We make machine components and sell them from a catalogue to small workshops, labs and machine builders. We need a belt-driven electric linear actuator that moves fixtures and light workpieces along a level machine bed.

1. Stroke 400 mm, payload 15 kg, top speed 2 m/s. A full stroke with full payload takes at most 0.4 s; one stroke, out or back, is made every 4 s all day.
2. The load's centre of mass may lie 50 mm above the carriage. Return to a position within 0.1 mm.
3. Use the 200 W servo that we stock: 200 V, 0.64 N m rated, 1.91 N m peak, 3,000 rpm, with holding brake. It has a 60 mm square flange, 50 mm pilot, four M5 on a 70 mm circle, a 14 x 30 mm shaft, and is 102 mm long without the shaft. The driver sits in the customer's cabinet.
4. The load must stay put when power is off.
5. Fit our beds: M5 bolts in two rows 60 mm apart, at 200 mm pitch, put in from above.
6. Fit our fixtures: carriage top 60 mm above the bed, four M6 threads on 42 mm along by 44 mm across, and two 5 mm pins 44 mm apart across the middle.
7. At most 800 mm long, 80 mm wide and 240 mm high, without loose leads. At most 7 kg.
8. Indoor use at 5 to 40 °C. Chips and dust fall on it and must not reach guide or drive.
9. Customers add position switches later, anywhere along either side.
10. The motor can be changed with hand tools, without disturbing the drive's setting.
11. Accessible metal is earthed to IEC 60204-1.
12. 1,500 a year, at a works cost of 480 euros without driver. We are a machining and assembly shop. Our mills take work up to 600 mm long, and tooling for any one part may cost 6,000 euros at most.

## Design

**What the move asks of the motor**

1. **Force.** The payload and about 0.5 kg of carriage make 15.5 kg. An 18-tooth pulley at 3 mm pitch moves the belt 54 mm a turn, so its pitch radius is 54/2π = 8.59 mm. Peak thrust is 1.91/0.00859 = 222 N and rated thrust 74 N. Before friction and rotor inertia, 222/15.5 gives 14.3 m/s², and a full stroke takes 2/14.3 + 0.4/2 = 0.34 s.

2. **Speed and duty.** 2 m/s needs 2,222 rpm, so no reducer is needed. In a 4 s cycle the motor works at peak for about 0.28 s: 222 × √(0.28/4) = 59 N, under the rated 74 N.

3. **Why 18 teeth.** With 24 teeth, peak thrust falls to 167 N and the move takes 0.39 s, which leaves almost nothing for friction. With 14 teeth, the groove floors come down to 5.15 mm radius, and an idler pulley bored for a 10 mm shaft keeps no useful metal under them.

**Where a 102 mm motor can go**

4. **Belt on edge, motor upright.** If the belt lay flat, the pulley's axis and the motor would point sideways, and the motor alone is longer than the 80 mm width allowed. A right-angle gearbox would cure that, but adds cost and backlash. So the 15 mm belt runs on edge, and the motor stands on the drive end.

5. **Separate ends.** One profile through both ends would be about 686 mm long, too long for our mills. The body is therefore 530 mm, with an end block at the idler and a stop plate and tower at the drive. The belt's pull presses these pieces against the body. Two M5 screws and two dowels at each end hold and locate them. One dowel of each pair sits in a 5.3 mm hole and only stops rotation. The end pieces stand 0.5 mm clear of the bed, so that only the body seats on it.

**Carrying a tall load on one rail**

6. **One rail, two short blocks.** The load's inertia, 15 × 14.3 = 215 N, acts 79.5 mm above the belt's middle and makes 17 N m. Two blocks 64 mm apart take it as 267 N each way. With half the weight, the busier block carries about 343 N downwards, and about 30 N sideways because the clamped belt run lies 8.6 mm off the middle. A second rail would add cost and width.

7. **Table.** A 17 mm neck joins the blocks to the mounting face through an 18 mm slot in the body. A 3.04 mm blanking plate brings the face to 60 mm and covers the seal's path.

**Keeping chips out of the slot**

8. **A steel band.** Bellows that fold to a sixth of their stroke would add about 67 mm at each end and take the length past 800 mm. Instead, a 27 × 0.1 mm magnetic stainless band lies on two magnet strips beside the slot. It arches over an acetal cap inside the table, and acetal holders lay it down again at both ends.

**A small pulley on a thick motor shaft**

9. **Own bearings.** The 18-tooth pulley's groove floors lie at 7.06 mm radius, so a 14 mm bore would leave 0.06 mm of metal. The pulley therefore has its own 10 mm journals, in a 6000 bearing above and a 6800 below. They take the belt's pull: 2 × 136 N standing tension plus 222 N, or at most 494 N. The lower outer ring can slide as the shaft warms. A jaw coupling joins the motor, which can then come off with the belt still tight.

10. **Alignment.** One 50 mm bore through the motor mount centres it on the bearing flange and centres the motor spacer. The 12.5 mm spacer makes the motor's shaft end inside its hub; without it, the 14 mm shaft would run into the spider's 10.5 mm bore.

**Belt tension and the slack run**

11. **Tension.** An M4 bolt, with its head on a steel end plate, draws the idler's fork outward. The fork can move 2 mm out and 3 mm in. At 494 N the bolt sees 494/8.78 = 56 MPa.

12. **Guard.** With the table at the motor end, the short run takes about 94% of any change in thrust, so it goes slack above 136/0.94, or about 145 N. More tension would load the pulleys' bearings all the time. Instead, a 20 mm bore round the drive pulley stands 0.84 mm from the belt's back. A tooth is 1.14 mm high, so it cannot climb out.

13. **End stops.** Rubber rings meet the table 3 mm beyond each end of the stroke. After 1.2 mm of squeeze, metal noses take over. They suit homing and jogging only: at 2 m/s the moving mass holds ½ × 15.5 × 2² = 31 J.

**Leads and switches**

14. Power, brake and encoder leads have different keyed plugs and leave through a slit grommet at the cover's rear foot. No wire goes to the table. Undercut recesses along both sides of the body hold switch brackets, and a magnet in each table skirt works the switches.

**Making 1,500 a year**

- Body, table, end block, drive housing, motor mount and cover: 6063 extrusions, sawn and milled. The profile gives most of the shape, which serves the cost aim. Before milling, each section is constant along its length.
- Stop plate, belt clamp, idler holder and motor spacer: milled 6061. Belt holder: milled steel.
- Pulleys: sawn from toothed bar, then turned. Stoppers, flanges and idler shaft: turned.
- End plate, blanking plate, lid and band clamps: laser cut.
- Band holders and cap: moulded in acetal. The holders' mould has no slides, to stay within the tooling limit.
- Dampers and grommet: moulded nitrile.
- Bought: motor, guide, belt, band, bearings, coupling, magnets, plugs and screws.

**Assembly and service**

1. Glue in the magnet strips and screw down the rail. Fit stop plate, housing and lower bearing.
2. On the bench, thread the belt through the idler's fork and the end block, clamp its ends, and add table and blocks.
3. Run this carriage onto the rail, and fit end block and end plate.
4. Lower the drive pulley through the slack belt loop, fit the bearing flange and tension the belt.
5. Stack the coupling; fit mount, spacer and motor. Clamp the upper hub last, through a hole in the mount's back, so that the motor's screws cannot load it endways.
6. Connect the leads; fit grommet, cover and lid. Then fit cap, band, holders and blanking plate, and clamp the band at both ends.

To change the motor, remove lid and cover, unplug the leads and take out four screws. The brake holds the shaft, so turn the motor until the upper hub's screw faces its hole, and loosen it.

**Check against the brief**

- Stroke 400 mm: met, 406 mm of travel between dampers. Speed: met, 2,222 rpm of the motor's 3,000.
- Full-stroke time: 0.34 s before friction and rotor inertia; to be tested. Duty: not shown yet; torque asks 59 N against 74 N, and still 222 × √(0.4/4) = 70 N if friction and rotor inertia stretch the move to 0.4 s, but the closed cover may lower the 74 N. The tightest belt run pulls 136 + 0.94 × 222 = 345 N, to be checked against its maker's limit.
- Tall load: 343 N on the busier block; guide life to be worked out from its load ratings and tested.
- Repeatability 0.1 mm: to be tested.
- Stocked motor: met. Holding with power off: the motor's brake acts through coupling and belt; slip load to be tested.
- Bed and fixture patterns, 60 mm height: met, with M5 at 60 × 200 mm, M6 at 42 × 44 mm and pins 44 mm apart.
- Size: met, 695 × 70 × 213 mm over screw heads and grommet, against 800 × 80 × 240 mm. Mass: about 5.8 kg by estimate, to be weighed.
- Chips and dust: to be tested. Temperature: to be worked out at 40 °C with the brake's 8 W, then tested, since the cover has no vents and the motor's heat must leave through its flange and the body.
- Switches along both sides: places met over the body's full 530 mm; switching to be tested.
- Motor change: met, belt tension stays.
- Earthing: threads for terminals at both ends; the anodised cover, lid and blanking plate still need bare contact faces, and the table, which only greased balls connect, a sliding contact; continuity to be tested.
- Work length: met, the longest milled piece is 530 mm, against 600 mm. Works cost and tooling at 1,500 a year: not costed, which must be done before release; extrusions, a single rail and a slide-free holder mould serve them.
- Still open: the belt run between table and drive goes slack when peak thrust pushes the table away from the motor, over nearly the whole stroke. The guard stops it from jumping, but if tests show that it upsets the positioning, the standing tension must rise to 0.94 × 222 = 209 N, and belt, bearings and bolt be recalculated for it. The bed bolts' heads overhang the ledge's rounded edge, whose 2.5 mm radius must shrink to 0.7 mm.
- Remaining risk: the end stops cannot take a full-speed crash, which could throw the load at someone. Our instructions must therefore make two things conditions of use, which our catalogue must state too: travel limits set in the driver short of the rubber rings, and a closed guard on the customer's machine, strong enough to hold a thrown load. The limits alone are not enough: they bound the commanded moves, but a table that runs away at 2 m/s needs 2²/(2 × 14.3) = 0.14 m to stop, even at peak thrust.

design.py (build123d, millimetres) builds the pieces and their assembly, and ends with product, the parts list, where each made piece names the folder of its shop programs. Its other words: bodies: what moves as one, the first standing still; joins: how the copies of a body hold; joints: a tree, each at 0 in the pose drawn; flexible: thin and springy; stops: copies that meet at the end of a range; couples: gears, screws, belts and cables; followers: pushed along until they touch; cables: drawn only; order: each copy with the way it comes from, and how far; show: about six seconds of the product at work; comes_out: pulls right out; bends: pressed aside as the other moves; in_place: wound, tied or threaded where it sits; carries: the load of its use; yearly: how many are made in a year; spec: the ratings, loads, sizes and flows of such a product; drives: what moves each axis; tools: tool points with their payload. Part 1 of 2:

FILE: design.py
"""Belt-driven slider, frame size 32: 400 mm stroke, 200 W servo with brake standing on the drive end.

x runs along the stroke from the idler end of the body, z up from the machine bed.
"""
import math

from build123d import *


# Axis
STROKE, OVERTRAVEL = 400, 3
TRAVEL = STROKE + 2 * OVERTRAVEL
TABLE_TOP = 60

# Body
BODY_L, BODY_W, BODY_H = STROKE + 130, 70, 45.8
LEDGE_H, UPPER_W = 28.5, 47
FOOT_R, LEDGE_R, TOP_R = 2, 2.5, 3
FOOT_GAP = 0.5  # under the pieces at both ends, so that the body alone seats on the bed
RECESS_Z, RECESS_DEPTH = (8, 23.5), 1.4
RECESS_LIP, UNDERCUT = 0.4, 0.8  # the position switches' brackets hook behind both lips
BOLT_D, BOLT_PITCH, BOLT_ROWS, BOLT_END = 5.5, 200, 60, 15  # for M5 bolts into the machine bed
SLOT_W, LIP_T, WALL_T, FLOOR_T = 18, 2.8, 2.2, 2.5
CHANNEL_W, PAD_W, PAD_H, DATUM_H = 49, 28, 6.5, 1  # rail seat with a datum edge
STRIP_Y, STRIP_W, STRIP_T = 11.8, 2.5, 1.2  # magnet strips
PORT_Y, PORT_Z, PORT_DEPTH = 29, (6, 23.5), 10
CELL_Y, CELL_Z = (26.3, 31.9), (10.5, 19)  # hollow in each ledge
PIN_D, PIN_SLOT, PIN_DEPTH, PIN_END = 5, 6, 5, 45  # 5 H9 locating hole and slot
DOWEL_D, DOWEL_IN, DOWEL_SEAT = 5, 8, 4.98  # tight in the body
DOWEL_FREE = 5.3  # in an end piece the lower dowel locates in H7, and the upper only clocks in this hole

# Wide miniature ball guide, size 12; two blocks take pitch and yaw as a pair of forces
RAIL_L, RAIL_W, RAIL_H, RAIL_PITCH, RAIL_SEAT = BODY_L - 10, 24, 8.5, 40, 4
BALL_D, BALL_Z = 2.4, 6
GUIDE_H, BLOCK_L, BLOCK_STEEL, BLOCK_W, BLOCK_GAP, BLOCK_HOLES = 14, 46.1, 31.3, 40, 3.4, (15, 28)
BLOCK_TOP, BLOCK_THREAD, BLOCK_SPAN = PAD_H + GUIDE_H, 3.6, 64

# Toothed belt S3M to ISO 13050, and its pulleys
PITCH, TEETH, BELT_W, BELT_Z, CENTRES = 3, 18, 15, 30.5, 612
TOOTH_W, TOOTH_H, CORD_DEPTH, BACK_T = 1.95, 1.14, 0.38, 0.95  # each flank is an arc of radius TOOTH_W about a point on the pitch line
GAP_R, GAP_DEPTH, MOUTH_R, FLOOR_R = TOOTH_W + 0.05, 1.15, 0.35, 0.3  # the S3M groove of both pulleys and the clamp
LEAD = PITCH * TEETH
PITCH_R = LEAD / math.tau
LAND_R = PITCH_R - CORD_DEPTH
BACK_R = LAND_R + BACK_T
PULLEY_L, SHAFT_D, PRESS = BELT_W + 1, 10, 0.03
JOURNAL_D, SEAT_PLAY = SHAFT_D + 0.01, 0.01  # the turning inner rings are tight on m5, the standing outer rings slide in H7
RIM_D, RIM_T, RIM_FLARE, RIM_HUB_D, RIM_L, RIM_BORE = 18.8, 1.2, 0.3, 12.6, 2, 10.1
TOOTH_EDGE = 0.6  # leads the drive pulley's teeth down into the belt's loop
SPAN = PULLEY_L / 2 + RIM_L  # from the belt's middle to each bearing
WINDOW_W, WINDOW_H, WINDOW_R = 22, 20, 5

# Table
TABLE_X = (BODY_L + TRAVEL) / 2
TABLE_L, TABLE_W, TABLE_GAP, TABLE_EDGE = 70, 60, 0.7, 1.2
PLATE_W, PLATE_T, PLATE_CORNER = 58, 3.04, 2
WING_Z, WING_TOP = BODY_H + TABLE_GAP, TABLE_TOP - PLATE_T
LOAD_X, LOAD_Y = 42, 44  # four M6 load threads; between them a 5 H9 hole, and a slot that points at it
LOAD_HOLE, PIN_ROOM = 6.6, 0.5  # the plate clears the load's screws (ISO 273) and pins, which locate in the table alone
PLATE_SCREW = (30.5, -24.5)
NECK_W, SADDLE_L, SADDLE_W, TUNNEL_W, TUNNEL_TOP = 17, 88, 39, 22.8, 39
SADDLE_TOP = BODY_H - LIP_T - TABLE_GAP
SKIRT_W, SKIRT_Z, SKIRT_PLAY = 47, (13, 25), 0.2  # beside the ball blocks; the far skirt is their datum edge
WAY_W, WAY_Z = 32, 51  # the band's way through the table
DIP_L, DIP_W, DIP_DEPTH = 7, 28.6, 2  # at each end of the way, so that the band touches only resin
BLOCK_SEAT, ACCESS_D = 39.4, 6.2
TAB_L, TAB_Y, TAB_T, TAB_SCREW = 8.5, (14.5, 21.3), 2, (30.5, 18)
MAGNET_D, MAGNET_T, MAGNET_Z = 10, 2, 19  # in both skirts, level with the recesses: about 5 mT at a position switch

# Belt holder and toothed clamp
GRIP_L, GRIP_Y, GRIP_POST = 66, (-11.1, 6), -2
KEYWAY_DEPTH, KEYWAY_PLAY, KEYWAY_END = 1.2, 0.05, 6.4  # the holder's post lies in a groove of the table, against its closed end
GRIP_Z, GRIP_FLOOR, GRIP_TOP, GRIP_WALL_TOP = BLOCK_TOP + 0.3, BELT_Z - BELT_W / 2 - 0.2, TUNNEL_TOP + KEYWAY_DEPTH, 37
GRIP_SCREW, GRIP_SEAT, GRIP_CBORE, GRIP_THREAD = (20, 2), GRIP_TOP + 2.7, 10, 9
CLAMP_H, CLAMP_BACK, CLAMP_SCREW, CLAMP_FREE = 15.4, GRIP_POST - 0.5, (5.5, 30), 24
CLAMP_SQUEEZE = 0.2  # of the belt's back, when the screws have drawn the clamp down on the boss between the belt's ends
GRIP_WALL, BOSS_Y, BOSS_L, BOSS_R = CLAMP_SQUEEZE - BACK_R, -7.8, 17, 2.8

# Seal band, its holders and clamps
BAND_W, BAND_T = 27, 0.1
HOLDER_L, HOLDER_H, HOLDER_NOSE, EAR_END, EAR_R = 26, 10.3, 28, (24.3, 29), 2.5
SNOUT = HOLDER_L - 0.6
RAMP = [(2.5, HOLDER_H), (21, 7.2), (24.5, 5.3), (SNOUT, 0)]
SHELL, DRAFT, ROOT_R = 1.8, 1, 0.6  # moulded walls
SHOE_L, SHOE_DROP = 2, 0.2  # leads the band down to 0.4 over its magnets
CAP_L, CAP_RIB, CAP_PEG, CAP_NOSE = 50, 1.3, 1.5, 0.8
BAND_ARCH, BAND_FOOT = 10, 58  # how high it springs over the cap, and how far from the table's middle it lands
BAR_L, BAR_W, BAR_T, BAR_SCREWS = 38.4, 8, 1.21, 32

# Idler end
END_L, END_H, STEP_L, END_PLATE_T = 60, 55, 10.5, 2.66
POCKET_W, POCKET_H, POCKET_R, SLIDE_PLAY = 30, 38, 6.5, 0.1
FORK_BACK, FORK_FRONT, FORK_ROOT, FORK_GAP = 22.5, 14.5, 12.5, 20.2  # from the idler's axis
SLACK, TENSION_L = 3, 12
IDLER_BEARING, COLLAR_D, COLLAR_T, COLLAR_ROOM = (10, 22, 6), 25, 1.5, 25.6  # F6900
IDLER_SEAT, IDLER_FLOAT = IDLER_BEARING[1] + SEAT_PLAY, 0.2  # the upper collar lies on the fork and the lower one floats
COLLAR_SEATS = (SPAN + IDLER_BEARING[2] - COLLAR_T - IDLER_FLOAT, SPAN + IDLER_BEARING[2] - COLLAR_T)
HEAD_D, HEAD_T, SHAFT_TAIL, RELIEF_D, RELIEF_W = 13.5, 1.5, 2.3, 9.4, 1.1
CLIP_GROOVE, CLIP_D, CLIP_T, CLIP_PLAY, CLIP_WAY = 7, 14, 0.9, 0.05, 18  # the clip slides in through the lower ear's nose
LEDGE_EARTH = (-54, -28.5, LEDGE_H)  # M3 earth terminal

# End stops
STOP_Y, STOP_Z, STOP_D, SPIGOT_D, SPIGOT_L = 15.5, 29, 9, 6, 6
DAMPER_T, DAMPER_GIVE, NOSE_D = 3, 1.2, 5  # after DAMPER_GIVE the table meets the stoppers' metal noses, 0.5 before a band holder could touch the lugs
STOP_L = BODY_L - TABLE_X - SADDLE_L / 2 - DAMPER_T

# Tower
STOP_PLATE_T, LUG_H, LUG_GAP, LUG_R = 13, 56, 39, 2
PLATE_EARTH, EARTH_THREAD = (0, -28.5, 39), 8  # M4 earth terminal, with room for its lug and washer beside the body
TOWER_L, TOWER_W, TOWER_R = 83, 69, 2.5
HOUSING_H, MOUNT_H, COVER_H, LID_T, LID_SCREW_IN = 50, 44, 115.5, 1.52, 3.5
FRONT = -33.5  # the tower's front, from the motor's axis
REAR = FRONT + TOWER_L
TOWER_X = BODY_L + STOP_PLATE_T
DRIVE_X = TOWER_X - FRONT
IDLER_X = DRIVE_X - CENTRES
TAKE_UP = END_L + IDLER_X - FORK_BACK
POCKET_DEPTH = TAKE_UP + FORK_BACK + FORK_FRONT + SLACK
MOUNT_TOP = HOUSING_H + MOUNT_H
DRIVE_BEARING, FLOATING_BEARING = (10, 26, 8), (10, 19, 5)  # 6000 above, shut in by the flange, and 6800 below, free to slide; both sealed, and C3 for their tight inner rings
DRIVE_SEAT, FLOATING_SEAT = DRIVE_BEARING[1] + SEAT_PLAY, FLOATING_BEARING[1] + SEAT_PLAY
FLOAT, ANVIL_D = 0.5, 16  # room under the lower bearing's outer ring, and the hole through which a sleeve backs its inner ring
FLOATING_FLOOR = BELT_Z - SPAN - FLOATING_BEARING[2] - FLOAT
GUARD_D = 20  # stands closer to the belt's back than a tooth is high, so that a slack run cannot jump the drive pulley
THROAT_W, THROAT_H, THROAT_END, THROAT_EDGE = 26, 18, -1.5, 1  # the belt's way in to the guard
FLANGE_SEAT, FLANGE_T, FLANGE_BORE, FLANGE_PCD, PILOT_PLAY = 47, 5, 22, 42, 0.03
RING_ROOM, END_PLAY = DRIVE_BEARING[1] + 3, 0.05  # the flange stands clear round the upper bearing's outer ring and only stops it from rising
RING_DEPTH = BELT_Z + SPAN + DRIVE_BEARING[2] + END_PLAY - FLANGE_SEAT
TIE_L, TIE_CBORE = 70, 9  # the M5 screws of both ends
TIE_SEAT = TIE_L - DOWEL_IN - STOP_PLATE_T + FRONT
HOLLOW_X, HOLLOW_W, HOLLOW_R, HOLLOW_DEPTH = (26, 45.5), 42, 6.5, 36  # under the housing
LOBE_W, LOBE_REACH, LOBE_R = (28, 16), 29, 2
WELL_X, WELL_W = (34, 45.5), 44  # room for the leads' slack
MOUNT_SCREW, MOUNT_CBORE, MOUNT_SINK = (16, 29.5), 7.5, 6
HATCH_D = 6.5  # a driver reaches each hub's screw through the back of the mount
COVER_T, COVER_RIB, LID_SCREW_L = 1.8, 7.3, 125

# 200 W servo, 60 mm flange: pilot 50, four M5 on a 70 circle, shaft 14 x 30
MOTOR_W, MOTOR_CORNER_D, MOTOR_FLANGE_T, MOTOR_PCD, MOTOR_THREAD = 60, 79, 7.5, 70, 11.5
PILOT_D, PILOT_H, MOTOR_SHAFT_D, MOTOR_SHAFT_L = 50, 3, 14, 30
STATOR_L, BRAKE_L, ENCODER_L = 51, 30, 21

# Jaw coupling, and the spacer that lifts the motor so far that its shaft ends in its hub
HUB_D, HUB_L, JAW_L, JAW_R, JAW_EDGE, HUB_SCREW = 32, 11, 11.5, 9.3, 0.5, (10.5, 4)
SPIDER_L, SPIDER_BORE, PIP_D, PIP_H = 13, 10.5, 2.5, 1.5
HUB_Z, STUB_D, STUB_EDGE = FLANGE_SEAT + FLANGE_T + 0.5, 8, 0.3  # the lower hub stands on the shoulder under the pulley's stub
MOTOR_Z = HUB_Z + HUB_L + SPIDER_L + MOTOR_SHAFT_L
SPACER_T, SPACER_BORE, PILOT_DEPTH = MOTOR_Z - MOUNT_TOP, 40, PILOT_H + 0.5

# Leads: (y, diameter, height of the plug on the motor)
LEADS = {"Power": (-12, 6, 40), "Brake": (0, 4.5, 66), "Encoder": (12, 6, 91.5)}
# Plugs on the motor: (body, nose, screw), each across and up; every nose is too wide or too high for both other sockets
PLUGS = {"Power": ((15, 18), (9, 9), (5.3, 6.8)), "Brake": ((10, 21), (4, 12), (2.8, 8)), "Encoder": ((13, 19), (7, 11), (4.3, 7.3))}
PLUG_T, PLUG_NOSE, PLUG_KEY, LEAD_OUT = 9, 3, 2, 3.7
# Plugs to the driver, of three families: (place behind the tower, width, height, length, contacts across and up, their pitch)
END_PLUGS = {"Power": (8, 12, 12, 28, (2, 2), 5), "Brake": (21, 10, 7, 20, (2, 1), 4.2), "Encoder": (37, 18, 9, 30, (3, 2), 2.5)}
END_PLUG_Y = 62
NOTCH_W, NOTCH_H, NOTCH_R, GROMMET_LIP, BELL = 38, 13, 4, 1.7, 1
SLIT, SQUEEZE = 0.5, 0.5  # the grommet opens to take the leads with their plugs on, and grips them

LEAD_IN = 0.4  # chamfer of seats, pilots and reamed holes
GLUE_GAP = 0.1
CLEARANCE = {2: 2.2, 3: 3.4, 4: 4.5, 5: 5.5}
COARSE = {2: 0.4, 3: 0.5, 4: 0.7, 5: 0.8, 6: 1}
SUNK_D = {3: 6.7, 4: 9}  # ISO 10642
UP, DOWN, AFT, FORE, FAR, NEAR = (0, 0, 1), (0, 0, -1), (1, 0, 0), (-1, 0, 0), (0, 1, 0), (0, -1, 0)
ON, UNDER = (Align.CENTER, Align.CENTER, Align.MIN), (Align.CENTER, Align.CENTER, Align.MAX)
BOTH = (-1, 1)


def four(x, y, z):
    return [(i * x, j * y, z) for i, j in ((1, 1), (-1, 1), (-1, -1), (1, -1))]


def on_circle(d, z):
    return four(d / 2 * math.cos(math.pi / 4), d / 2 * math.sin(math.pi / 4), z)


def ties(x):
    """The two screws of an end, on one diagonal of the body's ports."""
    return [(x, -PORT_Y, PORT_Z[0]), (x, PORT_Y, PORT_Z[1])]


def dowels(x):
    """The two dowels of an end, on the other diagonal."""
    return [(x, PORT_Y, PORT_Z[0]), (x, -PORT_Y, PORT_Z[1])]


def stops(x):
    return [(x, side * STOP_Y, STOP_Z) for side in BOTH]


def bar_screws(x, z=BODY_H):
    return [(x, side * BAR_SCREWS / 2, z) for side in BOTH]


def plate_screws(z):
    return [(side * PLATE_SCREW[0], side * PLATE_SCREW[1], z) for side in BOTH]


def block_holes(z):
    return four(BLOCK_HOLES[0] / 2, BLOCK_HOLES[1] / 2, z)


def block_screws(z):
    return [(side * BLOCK_SPAN / 2 + x, y, z) for side in BOTH for x, y, _ in block_holes(z)]


def grip_screws(z):
    return [(side * GRIP_SCREW[0], GRIP_SCREW[1], z) for side in BOTH]


def clamp_screws(y):
    return [(side * CLAMP_SCREW[0], y, CLAMP_SCREW[1]) for side in BOTH]


def lid_screws(z):
    return [(x + (FRONT + REAR) / 2, y, z) for x, y, _ in four(TOWER_L / 2 - LID_SCREW_IN, TOWER_W / 2 - LID_SCREW_IN, z)]


def hatches(x):
    """In line with the two hubs' screws, from the mount's underside."""
    return [(x, side * HUB_SCREW[0], HUB_Z - HOUSING_H + HUB_L + SPIDER_L / 2 + side * (SPIDER_L + HUB_L) / 2) for side in BOTH]


def plug_screws(lead, x, y=0, z=0):
    across, up = PLUGS[lead][2]
    return [(x, y + side * across, z + side * up) for side in BOTH]


def socket_screws(lead, x=MOTOR_W / 2):
    y, _, z = LEADS[lead]
    return plug_screws(lead, x, y, z)


BOLTS = [(BODY_L - BOLT_END - k * BOLT_PITCH, side * BOLT_ROWS / 2, 0) for side in BOTH for k in range(STROKE // BOLT_PITCH + 1)]
RAIL_HOLES = [k * RAIL_PITCH for k in range(-6, 7)]
MAGNETS = [((0, side * SKIRT_W / 2, MAGNET_Z), (0, side, 0)) for side in BOTH]
GROOVES = [side * (CLAMP_FREE + PITCH) / 2 + side * k * PITCH for side in BOTH for k in range((GRIP_L - CLAMP_FREE) // (2 * PITCH))]


# Outlines: corners as (across, up, radius)
def box(u0, u1, v0, v1, r=0):
    return [(u0, v0, r), (u1, v0, r), (u1, v1, r), (u0, v1, r)]


def centred(w, h, r=0, v=0):
    return box(-w / 2, w / 2, v - h / 2, v + h / 2, r)


def flipped(corners):
    return [(-u, v, r) for u, v, r in reversed(corners)]


def symmetric(half):
    return half + flipped(half)


def stepped(top):
    """The ledged outline that end block and end plate share."""
    return symmetric([(BODY_W / 2, FOOT_GAP, FOOT_R), (BODY_W / 2, LEDGE_H, LEDGE_R), (UPPER_W / 2, LEDGE_H, 0.5), (UPPER_W / 2, top, TOP_R)])


def table_outline(stock=0):
    """The table's section; stock lies on its top, on its seat and inside its skirts."""
    seat, top, edge = BLOCK_TOP - stock, WING_TOP + stock, LEAD_IN + stock
    upper = [(SADDLE_W / 2, SADDLE_TOP, 0.5), (NECK_W / 2, SADDLE_TOP, 0.5), (NECK_W / 2, WING_Z, 0.5), (TABLE_W / 2, WING_Z, 0.5),
             (TABLE_W / 2, WING_TOP - TABLE_EDGE, 0), (TABLE_W / 2 - TABLE_EDGE - stock, top, 0), (WAY_W / 2, top, 0), (WAY_W / 2, WAY_Z, 0)]

    def leg(inside):
        tunnel = [(TUNNEL_W / 2, TUNNEL_TOP, 2), (TUNNEL_W / 2, seat + edge, 0), (TUNNEL_W / 2 + edge, seat, 0)]
        skirt = [(inside, seat, 0), (inside, SKIRT_Z[0] + edge, 0), (inside + edge, SKIRT_Z[0], 0), (SKIRT_W / 2, SKIRT_Z[0], 0.5), (SKIRT_W / 2, SKIRT_Z[1], 0.5)]
        return tunnel + skirt + [(SADDLE_W / 2, SKIRT_Z[1], 0.5)]

    return leg(BLOCK_W / 2 - stock) + symmetric(upper) + flipped(leg(BLOCK_W / 2 + SKIRT_PLAY - stock))


def body_outline(stock=0):
    """The body's section; stock lies on the rail's seat and its datum edge."""
    side, inner, groove = BODY_W / 2, UPPER_W / 2 - WALL_T, STRIP_W / 2 + 0.05
    (low, high), lip, floor = RECESS_Z, side - RECESS_LIP, side - RECESS_DEPTH
    recess = [(side, low, 0), (lip, low, 0), (floor, low - UNDERCUT, 0.25), (floor, high + UNDERCUT, 0.25), (lip, high, 0), (side, high, 0)]
    half = [(side, 0, 1), *recess, (side, LEDGE_H, LEDGE_R), (UPPER_W / 2, LEDGE_H, 0.5), (UPPER_W / 2, BODY_H, TOP_R),
            (STRIP_Y + groove, BODY_H, 0), (STRIP_Y + groove, BODY_H - STRIP_T, 0), (STRIP_Y - groove, BODY_H - STRIP_T, 0), (STRIP_Y - groove, BODY_H, 0),
            (SLOT_W / 2, BODY_H, 0.4), (SLOT_W / 2, BODY_H - LIP_T, 0.4), (inner, BODY_H - LIP_T, 1), (inner, LEDGE_H - FLOOR_T, 0.5),
            (CHANNEL_W / 2, LEDGE_H - FLOOR_T, 1), (CHANNEL_W / 2, FLOOR_T, 1.5), (PAD_W / 2, FLOOR_T, 1.5)]
    pad = [(PAD_W / 2, PAD_H + DATUM_H, 0.4), (RAIL_W / 2 - stock, PAD_H + DATUM_H, 0), (RAIL_W / 2 - stock, PAD_H + stock, 0), (-PAD_W / 2, PAD_H + stock, stock)]
    return half + pad + flipped(half)


def cover_room():
    """The inside of the motor cover: a rib in each corner holds an open screw port."""
    corners, half = [], CLEARANCE[3] / 2
    for (x, y, _), angle in zip(lid_screws(0), (45, 135, 225, 315)):
        port, out = Vector(x, y), Vector(1, 0).rotate(Axis.Z, angle)
        along, foot = out.rotate(Axis.Z, 90), COVER_RIB / math.sqrt(2)
        mouth = port + out * ((LID_SCREW_IN - COVER_T) * math.sqrt(2) - foot)
        way = [(mouth - along * foot, 1), (mouth - along * half, 0.4), (port + (out - along) * half, half - 0.1),
               (port + (out + along) * half, half - 0.1), (mouth + along * half, 0.4), (mouth + along * foot, 1)]
        corners += [(p.X, p.Y, r) for p, r in way]
    return corners


WINDOW = centred(WINDOW_W, WINDOW_H, WINDOW_R, BELT_Z)
THROAT = centred(THROAT_W, THROAT_H, WINDOW_R, BELT_Z)
BODY_CELLS = [box(*CELL_Y, *CELL_Z, 1.5), flipped(box(*CELL_Y, *CELL_Z, 1.5))]
END_CELLS = [box(18, 24, 3, 23, 2), flipped(box(18, 24, 3, 23, 2)), box(-15, 15, 3, 9, 2)]
POCKET = centred(POCKET_W, POCKET_H, POCKET_R, BELT_Z)
FORK = centred(POCKET_W - SLIDE_PLAY, POCKET_H - SLIDE_PLAY, POCKET_R)
STOP_PLATE = symmetric([(BODY_W / 2, FOOT_GAP, FOOT_R), (BODY_W / 2, LUG_H, TOP_R)])
LUGS = symmetric([(BODY_W / 2, FOOT_GAP, FOOT_R), (BODY_W / 2, LUG_H, TOP_R), (LUG_GAP / 2, LUG_H, LUG_R), (LUG_GAP / 2, BODY_H, 0)])
TOWER = box(FRONT, REAR, -TOWER_W / 2, TOWER_W / 2, TOWER_R)
HOUSING = [(x, y, r * (x > 0)) for x, y, r in TOWER]
HOLLOW = box(*HOLLOW_X, -HOLLOW_W / 2, HOLLOW_W / 2, HOLLOW_R)
LOBES = [centred(2 * LOBE_REACH, LOBE_W[0], LOBE_R), centred(LOBE_W[1], 2 * LOBE_REACH, LOBE_R)]
WELL = box(*WELL_X, -WELL_W / 2, WELL_W / 2, 3)
SPACER = centred(MOTOR_W, MOTOR_W, (MOTOR_W - MOTOR_PCD * math.cos(math.pi / 4)) / 2)
NOTCH = symmetric([(NOTCH_W / 2, 0, 0), (NOTCH_W / 2, NOTCH_H, NOTCH_R)])
PLATE = symmetric([(TABLE_L / 2 - PLATE_CORNER, -PLATE_W / 2, 0), (TABLE_L / 2, PLATE_CORNER - PLATE_W / 2, 0),
                   (TABLE_L / 2, PLATE_W / 2 - PLATE_CORNER, 0), (TABLE_L / 2 - PLATE_CORNER, PLATE_W / 2, 0)])
BAR = centred(BAR_W, BAR_L, 1)
DIP = box(TABLE_L / 2 - DIP_L, TABLE_L / 2 + DIP_L, -DIP_W / 2, DIP_W / 2, 3.3)
OVERHANG = box(TABLE_L / 2, SADDLE_L / 2, -TABLE_W / 2, TABLE_W / 2)
KEYWAY = box(-SADDLE_L / 2 - KEYWAY_END, GRIP_L / 2, GRIP_POST - KEYWAY_PLAY, GRIP_Y[1] + KEYWAY_PLAY, KEYWAY_END / 2)
KEYWAY_STOP = box(GRIP_L / 2 - KEYWAY_END, GRIP_L / 2, GRIP_POST - KEYWAY_END / 2, GRIP_Y[1] + KEYWAY_END / 2, KEYWAY_END / 2 - 0.02)
BOSS = symmetric([(GRIP_L / 2, GRIP_Y[0], 0), (GRIP_L / 2, GRIP_WALL, 0), (BOSS_L / 2 + BOSS_Y - GRIP_WALL, GRIP_WALL, BOSS_R), (BOSS_L / 2, BOSS_Y, 0)])
CLAMP_RELIEF = box(0.5 - CLAMP_FREE / 2, CLAMP_FREE / 2 - 0.5, -PITCH_R, BOSS_Y)
TAB_POCKET = box(TABLE_L / 2 - TAB_L - 0.2, TABLE_L / 2 + TAB_L, -TAB_Y[1] - 0.2, TAB_Y[1] + 0.2, 3.3)


def outline(corners, plane=Plane.XY):
    """A sketch through the corners, each rounded by its radius."""
    with BuildSketch(plane) as sketch:
        Polygon(*[corner[:2] for corner in corners], align=None)
        for u, v, *radius in corners:
            if any(radius):
                fillet(sketch.vertices().sort_by_distance((u, v, 0))[0], radius[0])
    return sketch.sketch


def bore(points, out, d, depth, lead=0):
    """Flat-bottomed holes into the face that looks along out, with a chamfer at the mouth."""
    with Locations(*[Plane(point, z_dir=out) for point in points]):
        Cylinder(d / 2, depth, align=UNDER, mode=Mode.SUBTRACT)
        if lead:
            Cone(d / 2, d / 2 + lead, lead, align=UNDER, mode=Mode.SUBTRACT)


def tapped(points, out, d, depth):
    """Blind threads; the core hole runs three pitches deeper."""
    bore(points, out, d, depth)
    bore(points, out, d - COARSE[d], depth + 3 * COARSE[d])


def reamed(points, out, d, depth):
    """Blind H7 holes; the pilot hole runs 1 deeper."""
    bore(points, out, d, depth, LEAD_IN)
    bore(points, out, d - 0.2, depth + 1)


def doweled(x, out, depth):
    """An end piece's holes for the two dowels."""
    locating, clocking = dowels(x)
    reamed([locating], out, DOWEL_D, depth)
    bore([clocking], out, DOWEL_FREE, depth, LEAD_IN)


def funnel(width, height, r, x, size):
    """The chamfer round an opening on the belt's line, in a face that looks along -x."""
    mouth = centred(width + 2 * size, height + 2 * size, r + size, BELT_Z)
    extrude(outline(mouth, Plane.YZ.offset(x)), size, taper=45, mode=Mode.SUBTRACT)


def belt_groove():
    """One S3M groove; its floor lies toward -x, and x = 0 is the belt's pitch line."""
    with BuildSketch() as groove:
        Rectangle(2 * (CORD_DEPTH + GAP_DEPTH), PITCH)
        for side in BOTH:
            with Locations((0, side * TOOTH_W / 2)):
                Circle(GAP_R, mode=Mode.INTERSECT)
        fillet(groove.vertices().group_by(Axis.X)[0], FLOOR_R)
    return groove.sketch


def turned(profile):
    """Revolves (radius, z) corners about the z axis."""
    revolve(outline(profile, Plane.XZ), Axis.Z)


# Made pieces
def make_body():
    with BuildPart() as body:
        extrude(outline(body_outline(), Plane.YZ), BODY_L)
        for cell in BODY_CELLS:
            extrude(outline(cell, Plane.YZ), BODY_L, mode=Mode.SUBTRACT)
        bore(ties(0) + dowels(0), FORE, 5 - COARSE[5], BODY_L)
        for x, out in ((0, FORE), (BODY_L, AFT)):
            bore(ties(x), out, 5, PORT_DEPTH)
            reamed(dowels(x), out, DOWEL_SEAT, DOWEL_IN + 1)
        bore(BOLTS, DOWN, BOLT_D, LEDGE_H)
        bore([(BODY_L / 2 + x, 0, 0) for x in RAIL_HOLES], DOWN, 4, PAD_H)
        with BuildSketch():
            with Locations((BODY_L - PIN_END, 0)):
                Circle(PIN_D / 2)
            with Locations((PIN_END, 0)):
                SlotOverall(PIN_SLOT, PIN_D)
        extrude(amount=PIN_DEPTH, mode=Mode.SUBTRACT)
    return body.part


def make_table():
    with BuildPart() as table:
        extrude(outline(table_outline(), Plane.YZ), SADDLE_L / 2, both=True)
        for end in (OVERHANG, flipped(OVERHANG)):
            extrude(outline(end, Plane.XY.offset(SADDLE_TOP)), WING_TOP - SADDLE_TOP, mode=Mode.SUBTRACT)
        for groove in (KEYWAY, KEYWAY_STOP):
            extrude(outline(groove, Plane.XY.offset(TUNNEL_TOP)), KEYWAY_DEPTH, mode=Mode.SUBTRACT)
        for pocket in (TAB_POCKET, flipped(TAB_POCKET)):
            extrude(outline(pocket, Plane.XY.offset(WAY_Z)), WING_TOP - WAY_Z, mode=Mode.SUBTRACT)
        for dip in (DIP, flipped(DIP)):
            extrude(outline(dip, Plane.XY.offset(WAY_Z)), -DIP_DEPTH, mode=Mode.SUBTRACT)
        bore(four(LOAD_X / 2, LOAD_Y / 2, WING_TOP), UP, 6, WING_TOP - WING_Z)
        bore(plate_screws(WING_TOP), UP, 3, WING_TOP - WING_Z)
        bore(four(*TAB_SCREW, WAY_Z), UP, 3, WAY_Z - WING_Z)
        with BuildSketch(Plane.XY.offset(WING_TOP)):
            with Locations((0, -LOAD_Y / 2)):
                Circle(PIN_D / 2)
            with Locations((0, LOAD_Y / 2)):
                SlotOverall(PIN_SLOT, PIN_D, rotation=90)
        extrude(amount=-PIN_DEPTH, mode=Mode.SUBTRACT)
        bore(block_screws(WING_TOP), UP, ACCESS_D, WING_TOP - BLOCK_SEAT)
        bore(block_screws(WING_TOP), UP, CLEARANCE[3], WING_TOP - BLOCK_TOP)
        bore(grip_screws(WAY_Z), UP, GRIP_CBORE, WAY_Z - GRIP_SEAT)
        bore(grip_screws(WAY_Z), UP, CLEARANCE[5], WAY_Z - GRIP_TOP)
        for point, out in MAGNETS:
            bore([point], out, MAGNET_D + GLUE_GAP, MAGNET_T + GLUE_GAP)
    return table.part


def make_blanking_plate():
    with BuildPart() as plate:
        extrude(outline(PLATE), PLATE_T)
        bore(four(LOAD_X / 2, LOAD_Y / 2, PLATE_T), UP, LOAD_HOLE, PLATE_T)
        with BuildSketch():
            with Locations((0, -LOAD_Y / 2)):
                Circle((PIN_D + PIN_ROOM) / 2)
            with Locations((0, LOAD_Y / 2)):
                SlotOverall(PIN_SLOT + PIN_ROOM, PIN_D + PIN_ROOM, rotation=90)
        extrude(amount=PLATE_T, mode=Mode.SUBTRACT)
        bore(plate_screws(PLATE_T), UP, CLEARANCE[3], PLATE_T, (SUNK_D[3] - CLEARANCE[3]) / 2)
    return plate.part


def make_holder_room():
    """What the core leaves free under a band holder: two ears, the band's way, and the room under the tabs."""
    way, roof = HOLDER_NOSE / 2 + 0.2, HOLDER_H - SHELL
    with BuildPart() as room:
        extrude(outline(box(-HOLDER_L, SNOUT - SHOE_L, -way, way)), roof, taper=DRAFT)
        under_ramp = [(-HOLDER_L, 0), (HOLDER_L, 0), (HOLDER_L, RAMP[2][1] - SHELL - 0.6), *[(x - 0.3, z - SHELL) for x, z in RAMP[1::-1]], (-HOLDER_L, roof)]
        extrude(outline(under_ramp, Plane.XZ), TABLE_W, both=True, mode=Mode.INTERSECT)
        ear = [(SHELL, way + SHELL, 1), (HOLDER_L - SHELL - 0.3, way + SHELL, 1), (EAR_END[0] - SHELL, EAR_END[1] - SHELL, 1), (SHELL, TABLE_W / 2 - SHELL, 1)]
        for side in BOTH:
            extrude(outline([(x, side * y, r) for x, y, r in ear[::side]]), roof, taper=DRAFT)
        fillet([edge for edge in room.edges().group_by(Axis.Z)[-1] if abs(edge.center().Y) > way + 1], ROOT_R)
        extrude(outline(box(-HOLDER_L, 2 * SHELL, -TAB_Y[1] - 0.2, TAB_Y[1] + 0.2)), WAY_Z - WING_Z, taper=DRAFT)
    return room.part


def make_band_holder():
    plan = [(0, TABLE_W / 2, 0), (*EAR_END, EAR_R), (HOLDER_L, HOLDER_NOSE / 2 - 1, 0)]
    with BuildPart() as recess:
        extrude(outline(box(0, 2 * HOLDER_L, -HOLDER_NOSE / 2, HOLDER_NOSE / 2)), HOLDER_H, taper=-DRAFT)
        extrude(outline([*RAMP, (2 * HOLDER_L, 0), (2 * HOLDER_L, HOLDER_H)], Plane.XZ), TABLE_W, both=True, mode=Mode.INTERSECT)
    with BuildPart() as holder:
        extrude(outline([(x, -y, r) for x, y, r in plan] + plan[::-1]), HOLDER_H, taper=DRAFT)
        chamfer(holder.edges().group_by(Axis.Z)[-1].sort_by(Axis.X)[1:], TABLE_EDGE)
        add(recess.part, mode=Mode.SUBTRACT)
        add(make_holder_room(), mode=Mode.SUBTRACT)
        shoe = [(SNOUT - SHOE_L, 0), (SNOUT - SHOE_L + SHOE_DROP, -SHOE_DROP), (SNOUT - SHOE_DROP, -SHOE_DROP), (SNOUT, 0)]
        extrude(outline(shoe, Plane.XZ), HOLDER_NOSE / 2 - 1, both=True)
        tab = [(-TAB_L, TAB_Y[0], 1), (SHELL / 2, TAB_Y[0], 0), (SHELL / 2, TAB_Y[1], 0), (-TAB_L, TAB_Y[1], 3.2)]
        for side in BOTH:
            extrude(outline([(x, side * y, r) for x, y, r in tab[::side]], Plane.XY.offset(WAY_Z - WING_Z)), TAB_T, taper=DRAFT)
            bore([(TAB_SCREW[0] - TABLE_L / 2, side * TAB_SCREW[1], WAY_Z - WING_Z + TAB_T)], UP, CLEARANCE[3], TAB_T)
    return holder.part


def make_table_cap():
    half, high = WAY_W / 2 - 0.15, WING_TOP - WAY_Z - 0.1
    lean = high * math.tan(math.radians(DRAFT))
    with BuildPart() as cap:
        extrude(outline(centred(CAP_L, 2 * half)), high, taper=DRAFT)
        way = symmetric([(half - CAP_RIB - 2 * lean, SHELL, ROOT_R), (half - CAP_RIB - lean, high, 0)])
        extrude(outline(way, Plane.YZ), CAP_L, both=True, mode=Mode.SUBTRACT)
        nose = [(CAP_L / 2 - 2 * CAP_NOSE, SHELL, 0), (CAP_L / 2, SHELL - CAP_NOSE / 2, 0), (CAP_L / 2, SHELL + ROOT_R, 0), (CAP_L / 2 - 2 * CAP_NOSE, SHELL + ROOT_R, 0)]
        for end in (nose, flipped(nose)):
            extrude(outline(end, Plane.XZ), BAND_W / 2 + 0.2, both=True, mode=Mode.SUBTRACT)
        with BuildSketch():
            with Locations(*grip_screws(0)):
                Circle(GRIP_CBORE / 2 - 0.1)
                Circle(GRIP_CBORE / 2 - 0.1 - CAP_RIB, mode=Mode.SUBTRACT)
        extrude(amount=-CAP_PEG)
        fillet(cap.edges().filter_by(GeomType.CIRCLE).filter_by_position(Axis.Z, 0, 0).group_by(SortBy.RADIUS)[0], ROOT_R)
    return cap.part


def make_belt_holder():
    """A channel: two screws through the boss of its wall draw the toothed clamp onto the belt's ends; its post hangs in the table."""
    post = [(GRIP_Y[1], GRIP_TOP - LEAD_IN), (GRIP_Y[1] - LEAD_IN, GRIP_TOP), (GRIP_POST + LEAD_IN, GRIP_TOP), (GRIP_POST, GRIP_TOP - LEAD_IN)]
    section = [(GRIP_Y[0], GRIP_Z), (GRIP_Y[1], GRIP_Z), *post, (GRIP_POST, GRIP_FLOOR), (GRIP_Y[0], GRIP_FLOOR)]
    with BuildPart() as holder:
        extrude(outline(section, Plane.YZ), GRIP_L / 2, both=True)
        extrude(outline(BOSS, Plane.XY.offset(GRIP_FLOOR)), GRIP_WALL_TOP - GRIP_FLOOR)
        tapped(grip_screws(GRIP_TOP), UP, 5, GRIP_THREAD)
        bore(clamp_screws(GRIP_Y[0]), NEAR, CLEARANCE[4], BOSS_Y - GRIP_Y[0], (SUNK_D[4] - CLEARANCE[4]) / 2)
    return holder.part


def make_belt_clamp():
    """Seven S3M grooves for each end of the belt."""
    with BuildPart() as clamp:
        with BuildSketch(Plane.XY.offset(GRIP_FLOOR)) as plan:
            add(outline(box(-GRIP_L / 2, GRIP_L / 2, -LAND_R, CLAMP_BACK)))
            with Locations(*[(x, -PITCH_R) for x in GROOVES]):
                add(belt_groove(), rotation=-90, mode=Mode.SUBTRACT)
            fillet(plan.vertices().group_by(Axis.Y)[0].sort_by(Axis.X)[1:-1], MOUTH_R)
            add(outline(CLAMP_RELIEF), mode=Mode.SUBTRACT)
        extrude(amount=CLAMP_H)
        bore(clamp_screws(CLAMP_BACK), FAR, 4, LAND_R)
    return clamp.part


def make_band_clamp():
    with BuildPart() as bar:
        extrude(outline(BAR), BAR_T)
        bore(bar_screws(0, BAR_T), UP, CLEARANCE[3], BAR_T)
    return bar.part


def make_end_block():
    with BuildPart() as block:
        extrude(outline(stepped(BODY_H), Plane.YZ), -STEP_L)
        extrude(outline(stepped(END_H), Plane.YZ.offset(-STEP_L)), STEP_L - END_L)
        for void in (WINDOW, *END_CELLS):
            extrude(outline(void, Plane.YZ), -END_L, mode=Mode.SUBTRACT)
        extrude(outline(POCKET, Plane.YZ.offset(-END_L)), POCKET_DEPTH, mode=Mode.SUBTRACT)
        funnel(POCKET_W, POCKET_H, POCKET_R, -END_L, LEAD_IN)
        bore(ties(0), AFT, CLEARANCE[5], END_L)
        doweled(0, AFT, DOWEL_IN + 1)
        reamed(stops(0), AFT, SPIGOT_D, SPIGOT_L + 1)
        tapped([*bar_screws(-STEP_L / 2), LEDGE_EARTH], UP, 3, 6)
    return block.part


def make_end_plate():
    with BuildPart() as plate:
        extrude(outline(stepped(END_H), Plane.YZ), -END_PLATE_T)
        bore(ties(0), AFT, CLEARANCE[5], END_PLATE_T)
        bore([(0, 0, BELT_Z)], AFT, CLEARANCE[4], END_PLATE_T)
    return plate.part


def make_idler_holder():
    top = (POCKET_H - SLIDE_PLAY) / 2
    with BuildPart() as fork:
        extrude(outline(FORK, Plane.YZ.offset(-FORK_BACK)), FORK_BACK + FORK_FRONT)
        chamfer(fork.edges().group_by(Axis.X)[-1], LEAD_IN)
        extrude(outline(box(-FORK_ROOT, FORK_FRONT, -FORK_GAP / 2, FORK_GAP / 2), Plane.XZ), POCKET_W, both=True, mode=Mode.SUBTRACT)
        for side, out, seat in zip(BOTH, (DOWN, UP), COLLAR_SEATS):
            bore([(0, 0, side * top)], out, COLLAR_ROOM, top - seat)
            bore([(0, 0, side * seat)], out, IDLER_SEAT, seat, LEAD_IN)
        extrude(outline(box(0, FORK_FRONT, -CLIP_WAY / 2, CLIP_WAY / 2), Plane.XY.offset(-top)), top - COLLAR_SEATS[0], mode=Mode.SUBTRACT)
        bore([(-FORK_BACK, 0, 0)], FORE, 4, FORK_BACK - FORK_ROOT)
    return fork.part


def pulley_section():
    """The S3M teeth of both pulleys; the first groove lies on +x."""
    with BuildSketch() as section:
        Circle(LAND_R)
        with PolarLocations(PITCH_R, TEETH):
            add(belt_groove(), mode=Mode.SUBTRACT)
        fillet([corner for corner in section.vertices() if math.hypot(corner.X, corner.Y) > LAND_R - 0.01], MOUTH_R)
    return section.sketch


def make_idler_pulley():
    with BuildPart() as pulley:
        extrude(pulley_section(), PULLEY_L / 2, both=True)
        for side, out in zip(BOTH, (DOWN, UP)):
            bore([(0, 0, side * PULLEY_L / 2)], out, JOURNAL_D - PRESS, PULLEY_L, LEAD_IN)
    return pulley.part


DRIVE_SHAFT = (FLOATING_FLOOR - BELT_Z, HUB_Z - BELT_Z, HUB_Z + HUB_L - 0.5 - BELT_Z)  # lower end, shoulder, upper end


def make_drive_pulley():
    (low, shoulder, high), r, stub, foot = DRIVE_SHAFT, JOURNAL_D / 2, STUB_D / 2, -PULLEY_L / 2
    with BuildPart() as pulley:
        extrude(pulley_section(), PULLEY_L / 2, both=True)
        revolve(outline([(LAND_R - TOOTH_EDGE, foot), (LAND_R + TOOTH_EDGE, foot), (LAND_R + TOOTH_EDGE, foot + 2 * TOOTH_EDGE)], Plane.XZ), Axis.Z, mode=Mode.SUBTRACT)
        turned([(0, low), (r - LEAD_IN, low), (r, low + LEAD_IN), (r, shoulder - STUB_EDGE), (r - STUB_EDGE, shoulder),
                (stub, shoulder), (stub, high - LEAD_IN), (stub - LEAD_IN, high), (0, high)])
    return pulley.part


def make_pulley_flange():
    """Keeps the belt on the teeth; its hub is the spacer to the bearing's inner ring."""
    hole = RIM_BORE / 2
    with BuildPart() as flange:
        turned([(hole + LEAD_IN, 0), (LAND_R, 0), (RIM_D / 2, RIM_FLARE), (RIM_D / 2, RIM_T), (RIM_HUB_D / 2, RIM_T), (RIM_HUB_D / 2, RIM_L), (hole, RIM_L), (hole, LEAD_IN)])
    return flange.part


SHAFT_GRIP = 2 * (SPAN + IDLER_BEARING[2])


def make_idler_shaft():
    """z = 0 is the underside of its head."""
    r, end, clip = JOURNAL_D / 2, -SHAFT_GRIP - SHAFT_TAIL, -SHAFT_GRIP - CLIP_T - CLIP_PLAY
    with BuildPart() as shaft:
        turned([(0, end), (r - LEAD_IN, end), (r, end + LEAD_IN), (r, clip), (CLIP_GROOVE / 2, clip), (CLIP_GROOVE / 2, -SHAFT_GRIP), (r, -SHAFT_GRIP),
                (r, -RELIEF_W), (RELIEF_D / 2, -RELIEF_W), (RELIEF_D / 2, 0), (HEAD_D / 2, 0), (HEAD_D / 2, HEAD_T), (0, HEAD_T)])
    return shaft.part


def make_stopper():
    spigot, nose = (SPIGOT_D - GLUE_GAP / 2) / 2, STOP_L + DAMPER_T - DAMPER_GIVE
    with BuildPart() as stopper:
        turned([(0, -SPIGOT_L), (spigot - LEAD_IN, -SPIGOT_L), (spigot, LEAD_IN - SPIGOT_L), (spigot, 0), (STOP_D / 2, 0), (STOP_D / 2, STOP_L),
                (NOSE_D / 2, STOP_L), (NOSE_D / 2, nose - STUB_EDGE), (NOSE_D / 2 - STUB_EDGE, nose), (0, nose)])
    return stopper.part


def make_damper():
    """A ring round the stopper's nose."""
    hole = (NOSE_D + GLUE_GAP) / 2
    with BuildPart() as damper:
        turned([(hole, 0), (STOP_D / 2, 0), (STOP_D / 2 - 0.1, DAMPER_T, 0.2), (hole + 0.1, DAMPER_T, 0.2)])
    return damper.part


def make_stop_plate():
    with BuildPart() as plate:
        extrude(outline(LUGS, Plane.YZ), STOP_PLATE_T)
        extrude(outline(WINDOW, Plane.YZ), STOP_PLATE_T, mode=Mode.SUBTRACT)
        funnel(WINDOW_W, WINDOW_H, WINDOW_R, 0, LEAD_IN)
        bore(ties(0), FORE, CLEARANCE[5], STOP_PLATE_T)
        doweled(0, FORE, STOP_PLATE_T)
        reamed(stops(0), FORE, SPIGOT_D, SPIGOT_L + 1)
        tapped(bar_screws(STOP_PLATE_T / 2), UP, 3, 6)
        tapped([PLATE_EARTH], FORE, 4, EARTH_THREAD)
    return plate.part


def make_drive_housing():
    """One stepped bore holds the flange's pilot, the upper bearing, the belt's guard and the lower bearing."""
    with BuildPart() as housing:
        extrude(outline(HOUSING), HOUSING_H)
        sides = symmetric([(TOWER_W / 2, FOOT_GAP, FOOT_R), (TOWER_W / 2, HOUSING_H, 0)])
        extrude(outline(sides, Plane.YZ), TOWER_L, both=True, mode=Mode.INTERSECT)
        extrude(outline(HOLLOW), HOLLOW_DEPTH, mode=Mode.SUBTRACT)
        bore([(0, 0, HOUSING_H)], UP, PILOT_D, HOUSING_H - FLANGE_SEAT, LEAD_IN)
        bore([(0, 0, FLANGE_SEAT)], UP, DRIVE_SEAT, FLANGE_SEAT - BELT_Z - SPAN, LEAD_IN)
        bore([(0, 0, BELT_Z + SPAN)], UP, GUARD_D, 2 * SPAN, LEAD_IN)
        bore([(0, 0, BELT_Z - SPAN)], UP, FLOATING_SEAT, BELT_Z - SPAN - FLOATING_FLOOR, LEAD_IN)
        bore([(0, 0, 0)], DOWN, ANVIL_D, FLOATING_FLOOR)
        extrude(outline(THROAT, Plane.YZ.offset(FRONT)), THROAT_END - FRONT, mode=Mode.SUBTRACT)
        funnel(THROAT_W, THROAT_H, WINDOW_R, FRONT, THROAT_EDGE)
        tapped(on_circle(FLANGE_PCD, FLANGE_SEAT), UP, 3, 8)
        tapped(four(*MOUNT_SCREW, HOUSING_H), UP, 4, 9)
        doweled(FRONT, FORE, DOWEL_IN + 2)
        bore(ties(REAR), AFT, CLEARANCE[5], TOWER_L)
        bore(ties(REAR), AFT, TIE_CBORE, REAR - TIE_SEAT)
    return housing.part


def make_bearing_flange():
    """Shuts the upper bearing's outer ring in, and centres the motor mount on the housing."""
    pilot, room = (PILOT_D - PILOT_PLAY) / 2, RING_ROOM / 2
    with BuildPart() as flange:
        turned([(room + LEAD_IN, 0), (pilot - LEAD_IN, 0), (pilot, LEAD_IN), (pilot, FLANGE_T - LEAD_IN), (pilot - LEAD_IN, FLANGE_T),
                (FLANGE_BORE / 2, FLANGE_T), (FLANGE_BORE / 2, RING_DEPTH), (room, RING_DEPTH), (room, LEAD_IN)])
        bore(on_circle(FLANGE_PCD, FLANGE_T), UP, CLEARANCE[3], FLANGE_T)
    return flange.part


def make_motor_mount():
    with BuildPart() as mount:
        extrude(outline(TOWER), MOUNT_H)
        for z, out in ((0, DOWN), (MOUNT_H, UP)):
            bore([(0, 0, z)], out, PILOT_D, MOUNT_H, LEAD_IN)
        for void in (*LOBES, WELL):
            extrude(outline(void), MOUNT_H, mode=Mode.SUBTRACT)
        bore(four(*MOUNT_SCREW, MOUNT_H), UP, CLEARANCE[4], MOUNT_H)
        bore(four(*MOUNT_SCREW, MOUNT_H), UP, MOUNT_CBORE, MOUNT_SINK)
        tapped(on_circle(MOTOR_PCD, MOUNT_H), UP, 5, MOTOR_THREAD)
        tapped(lid_screws(MOUNT_H), UP, 3, 9.5)
        bore(hatches(REAR), AFT, HATCH_D, REAR - LOBE_REACH + LOBE_R, LEAD_IN)
    return mount.part


def motor_pilot():
    """The spigot under a 60 mm servo flange."""
    r = (PILOT_D - PILOT_PLAY) / 2
    turned([(0, 0), (0, -PILOT_H), (r - LEAD_IN, -PILOT_H), (r, LEAD_IN - PILOT_H), (r, 0)])


def make_motor_spacer():
    with BuildPart() as spacer:
        extrude(outline(SPACER), SPACER_T)
        motor_pilot()
        bore([(0, 0, SPACER_T)], UP, PILOT_D, PILOT_DEPTH, LEAD_IN)
        bore([(0, 0, SPACER_T)], UP, SPACER_BORE, SPACER_T + PILOT_H)
        bore(on_circle(MOTOR_PCD, SPACER_T), UP, CLEARANCE[5], SPACER_T)
    return spacer.part


def make_motor_cover():
    with BuildPart() as cover:
        extrude(outline(TOWER), COVER_H)
        extrude(outline(cover_room()), COVER_H, mode=Mode.SUBTRACT)
        extrude(outline(NOTCH, Plane.YZ.offset(REAR)), -COVER_T, mode=Mode.SUBTRACT)
    return cover.part


def make_lid():
    with BuildPart() as lid:
        extrude(outline(TOWER), LID_T)
        bore(lid_screws(LID_T), UP, CLEARANCE[3], LID_T)
    return lid.part


def make_grommet():
    """x = 0 is the outside of the cover's wall."""
    lip = symmetric([(NOTCH_W / 2 + GROMMET_LIP, 0, 0), (NOTCH_W / 2 + GROMMET_LIP, NOTCH_H + GROMMET_LIP, NOTCH_R + GROMMET_LIP)])
    with BuildPart() as grommet:
        extrude(outline(NOTCH, Plane.YZ), -COVER_T)
        extrude(outline(lip, Plane.YZ), GROMMET_LIP)
        extrude(outline(lip, Plane.YZ.offset(-COVER_T)), -GROMMET_LIP)
        for y, d, _ in LEADS.values():
            bore([(-COVER_T - GROMMET_LIP, y, NOTCH_H / 2)], FORE, d - SQUEEZE, COVER_T + 2 * GROMMET_LIP, BELL + SQUEEZE / 2)
            extrude(outline(box(y - SLIT / 2, y + SLIT / 2, 0, NOTCH_H / 2), Plane.YZ), COVER_T + GROMMET_LIP, both=True, mode=Mode.SUBTRACT)
    return grommet.part


# Bought pieces
def make_guide_rail():
    with BuildPart() as rail:
        Box(RAIL_L, RAIL_W, RAIL_H, align=ON)
        chamfer(rail.edges(), 0.3)
        bore([(RAIL_L / 2, side * RAIL_W / 2, BALL_Z) for side in BOTH], AFT, BALL_D, RAIL_L)
        holes = [(x, 0, RAIL_H) for x in RAIL_HOLES]
        bore(holes, UP, 8, RAIL_H - RAIL_SEAT)
        bore(holes, UP, CLEARANCE[4], RAIL_H)
    return rail.part


def make_ball_block():
    with BuildPart() as block:
        extrude(outline(box(-BLOCK_W / 2, BLOCK_W / 2, BLOCK_GAP, GUIDE_H, 0.4), Plane.YZ), BLOCK_STEEL / 2, both=True)
        extrude(outline(box(0.4 - BLOCK_W / 2, BLOCK_W / 2 - 0.4, BLOCK_GAP + 0.1, GUIDE_H - 0.4, 1), Plane.YZ), BLOCK_L / 2, both=True)
        Box(BLOCK_L, RAIL_W + 0.6, RAIL_H + 0.4, align=ON, mode=Mode.SUBTRACT)
        with Locations(*[Plane((0, side * RAIL_W / 2, BALL_Z), z_dir=AFT) for side in BOTH]):
            Cylinder(BALL_D / 2 - 0.02, BLOCK_STEEL)
        bore(block_holes(GUIDE_H), UP, 3, BLOCK_THREAD)
    return block.part


def make_magnet_strip():
    with BuildPart() as strip:
        Box(BODY_L - 1, STRIP_W, STRIP_T, align=UNDER)
    return strip.part

def on_belt(s, r):
    """The point at radius r from the pulleys' line, s along the pitch line from the idler on the near run."""
    s %= 2 * CENTRES + LEAD
    back = s >= CENTRES + LEAD / 2
    s -= back * (CENTRES + LEAD / 2)
    angle = max(s - CENTRES, 0) / PITCH_R
    x, y = min(s, CENTRES) + r * math.sin(angle), -r * math.cos(angle)
    return (CENTRES - x, -y) if back else (x, y)


FIRST_TOOTH = (TABLE_X - IDLER_X + PITCH / 2) % PITCH
PULLEY_TURN = math.degrees(FIRST_TOOTH / PITCH_R) - 90


def make_belt():
    """An open length whose ends lie in the clamp, either side of the holder's boss."""
    flank = [((math.sqrt(TOOTH_W**2 - (CORD_DEPTH + h) ** 2) - TOOTH_W / 2), LAND_R - h) for h in (0, TOOTH_H / 2, TOOTH_H)]
    tooth = [(-s, r) for s, r in flank] + flank[::-1]
    teeth = [[on_belt(FIRST_TOOTH + k * PITCH + s, r) for s, r in tooth] for k in range((2 * CENTRES + LEAD) // PITCH)]
    edges = []
    for this, following in zip(teeth, teeth[1:] + teeth[:1]):
        edges += [Edge.make_three_point_arc(*this[:3]), Edge.make_line(*this[2:4]), Edge.make_three_point_arc(*this[3:]), Edge.make_line(this[-1], following[0])]
    with BuildPart() as belt:
        with BuildSketch(Plane.XY.offset(-BELT_W / 2)):
            with Locations((CENTRES / 2, 0)):
                SlotCenterToCenter(CENTRES, 2 * BACK_R)
            add(Face(Wire(edges)), mode=Mode.SUBTRACT)
        extrude(amount=BELT_W)
        with Locations((TABLE_X - IDLER_X, -PITCH_R, GRIP_WALL_TOP + 0.1 - BELT_Z)):
            Box(CLAMP_FREE, PITCH_R, BELT_W, align=UNDER, mode=Mode.SUBTRACT)
    return belt.part


def make_seal_band():
    """Lies on the body, and arches over the cap's two ends inside the table; x = 0 is the table's middle."""
    start, end = 1 - STEP_L - TABLE_X, TOWER_X - 2 - TABLE_X
    rest, sag = CAP_L / 2 - 2 * CAP_NOSE, BAND_ARCH - (WAY_Z + SHELL - BODY_H)
    share = (rest**2 + sag**2) / sag / ((BAND_FOOT**2 + BAND_ARCH**2) / BAND_ARCH)  # the crown's part of the arch
    x, z = share * BAND_FOOT, (1 - share) * BAND_ARCH
    with BuildPart() as band:
        with BuildSketch(Plane.XZ):
            with BuildLine():
                for skin in (0, BAND_T):
                    ThreePointArc((-x, z + skin), (0, BAND_ARCH + skin), (x, z + skin))
                    for side, tail in zip(BOTH, (start, end)):
                        TangentArc((side * BAND_FOOT, skin), (side * x, z + skin), tangent=(-side, 0))
                        Line((side * BAND_FOOT, skin), (tail, skin))
                for tail in (start, end):
                    Line((tail, 0), (tail, BAND_T))
            make_face()
        extrude(amount=BAND_W / 2, both=True)
    return band.part


def plug_nose(lead, play=0):
    """One cut corner keeps it the right way up."""
    u, v = (size / 2 - play for size in PLUGS[lead][1])
    return [(-u, -v), (u, -v), (u, v - PLUG_KEY), (u - PLUG_KEY, v), (-u, v)]


def motor_case(length, lead, z0):
    """One length of the motor's case, z0 above its flange, with the keyed socket of its lead."""
    y, _, z = LEADS[lead]
    with BuildPart() as case:
        with BuildSketch(Plane.XY.offset(z0)):
            Rectangle(MOTOR_W, MOTOR_W)
            Circle(MOTOR_CORNER_D / 2, mode=Mode.INTERSECT)
            with Locations(*on_circle(MOTOR_PCD + 4, 0)):
                Circle(7, mode=Mode.SUBTRACT)
        extrude(amount=length)
        extrude(outline([(y + u, z + v) for u, v in plug_nose(lead)], Plane.YZ.offset(MOTOR_W / 2)), -PLUG_NOSE, mode=Mode.SUBTRACT)
        bore(socket_screws(lead), AFT, 2, 4)
    return case.part


# The rotor from its shaft end up, as (diameter, top): shaft, bearing journal, magnets, journal, brake disc, shaft, code disc
ROTOR = [(MOTOR_SHAFT_D, 4), (18, 14), (30, 41), (14, 60), (44, 64), (8, 88), (32, 89.5)]


def rotor_room():
    """Air round the rotor; it bears on its two journals."""
    low = -MOTOR_SHAFT_L
    for (d, top), play in zip(ROTOR, (0.5, 0.03, 0.4, 0.03, 0.4, 0.5, 0.4)):
        bore([(0, 0, top + play)], UP, d + 2 * play, top - low + 2 * play)
        low = top


def make_motor_stator():
    with BuildPart() as stator:
        with BuildSketch():
            Rectangle(MOTOR_W, MOTOR_W)
            Circle(MOTOR_CORNER_D / 2, mode=Mode.INTERSECT)
        extrude(amount=MOTOR_FLANGE_T)
        motor_pilot()
        add(motor_case(STATOR_L - MOTOR_FLANGE_T, "Power", MOTOR_FLANGE_T))
        bore(on_circle(MOTOR_PCD, MOTOR_FLANGE_T), UP, 5.8, MOTOR_FLANGE_T)
        rotor_room()
    return stator.part


def make_motor_brake():
    with BuildPart() as brake:
        add(motor_case(BRAKE_L, "Brake", STATOR_L))
        rotor_room()
    return brake.part


def make_motor_encoder():
    with BuildPart() as encoder:
        add(motor_case(ENCODER_L, "Encoder", STATOR_L + BRAKE_L))
        rotor_room()
    return encoder.part


def make_motor_rotor():
    with BuildPart() as rotor:
        low = -MOTOR_SHAFT_L
        for d, top in ROTOR:
            with Locations((0, 0, low)):
                Cylinder(d / 2, top - low, align=ON)
            low = top
        chamfer(rotor.edges().sort_by(Axis.Z)[0], LEAD_IN)
    return rotor.part


def sectors(first, count, inner):
    """Jaws or spider legs: each takes a twelfth of the circle."""
    reach = HUB_D * math.tan(math.pi / 12)
    with BuildSketch() as sketch:
        with PolarLocations(0, count, start_angle=first):
            Polygon((inner / 2, -inner / 2 * reach / HUB_D), (HUB_D, -reach), (HUB_D, reach), (inner / 2, inner / 2 * reach / HUB_D), align=None)
        Circle(HUB_D / 2, mode=Mode.INTERSECT)
        Circle(inner, mode=Mode.SUBTRACT)
    return sketch.sketch


def clamp_hub(d):
    """Half of the jaw coupling; z = 0 is the root of its jaws."""
    x, seat = HUB_SCREW
    with BuildPart() as hub:
        Cylinder(HUB_D / 2, HUB_L, align=UNDER)
        extrude(sectors(60, 3, JAW_R), JAW_L)
        chamfer(hub.edges().group_by(Axis.Z)[-1].filter_by(GeomType.LINE), JAW_EDGE)
        bore([(0, 0, -HUB_L)], DOWN, d, HUB_L, STUB_EDGE)
        extrude(outline(box(0, HUB_D, -0.5, 0.5)), -HUB_L, mode=Mode.SUBTRACT)
        for size, end in ((6, seat), (CLEARANCE[3], 0), (3, -HUB_D / 2)):
            bore([(x, HUB_D / 2, -HUB_L / 2)], FAR, size, HUB_D / 2 - end)
    return hub.part


def make_pulley_hub():
    return clamp_hub(STUB_D)


def make_motor_hub():
    return clamp_hub(MOTOR_SHAFT_D)


def make_spider():
    """Soft pips on its legs keep the hubs at their distance."""
    with BuildPart() as spider:
        with BuildSketch(Plane.XY.offset(PIP_H)):
            add(sectors(30, 6, JAW_R - 1))
            Circle(JAW_R - 0.2)
            Circle(SPIDER_BORE / 2, mode=Mode.SUBTRACT)
        extrude(amount=SPIDER_L - 2 * PIP_H)
        with PolarLocations((JAW_R + HUB_D / 2) / 2, 6, start_angle=30):
            Cylinder(PIP_D / 2, SPIDER_L, align=ON)
    return spider.part


def motor_plug(lead):
    """x = 0 is the motor's side; its lead leaves downward."""
    with BuildPart() as plug:
        extrude(outline(centred(*PLUGS[lead][0], 1), Plane.YZ), PLUG_T)
        extrude(outline(plug_nose(lead, 0.1), Plane.YZ), 0.2 - PLUG_NOSE)
        bore(plug_screws(lead, PLUG_T), AFT, CLEARANCE[2], PLUG_T)
    return plug.part
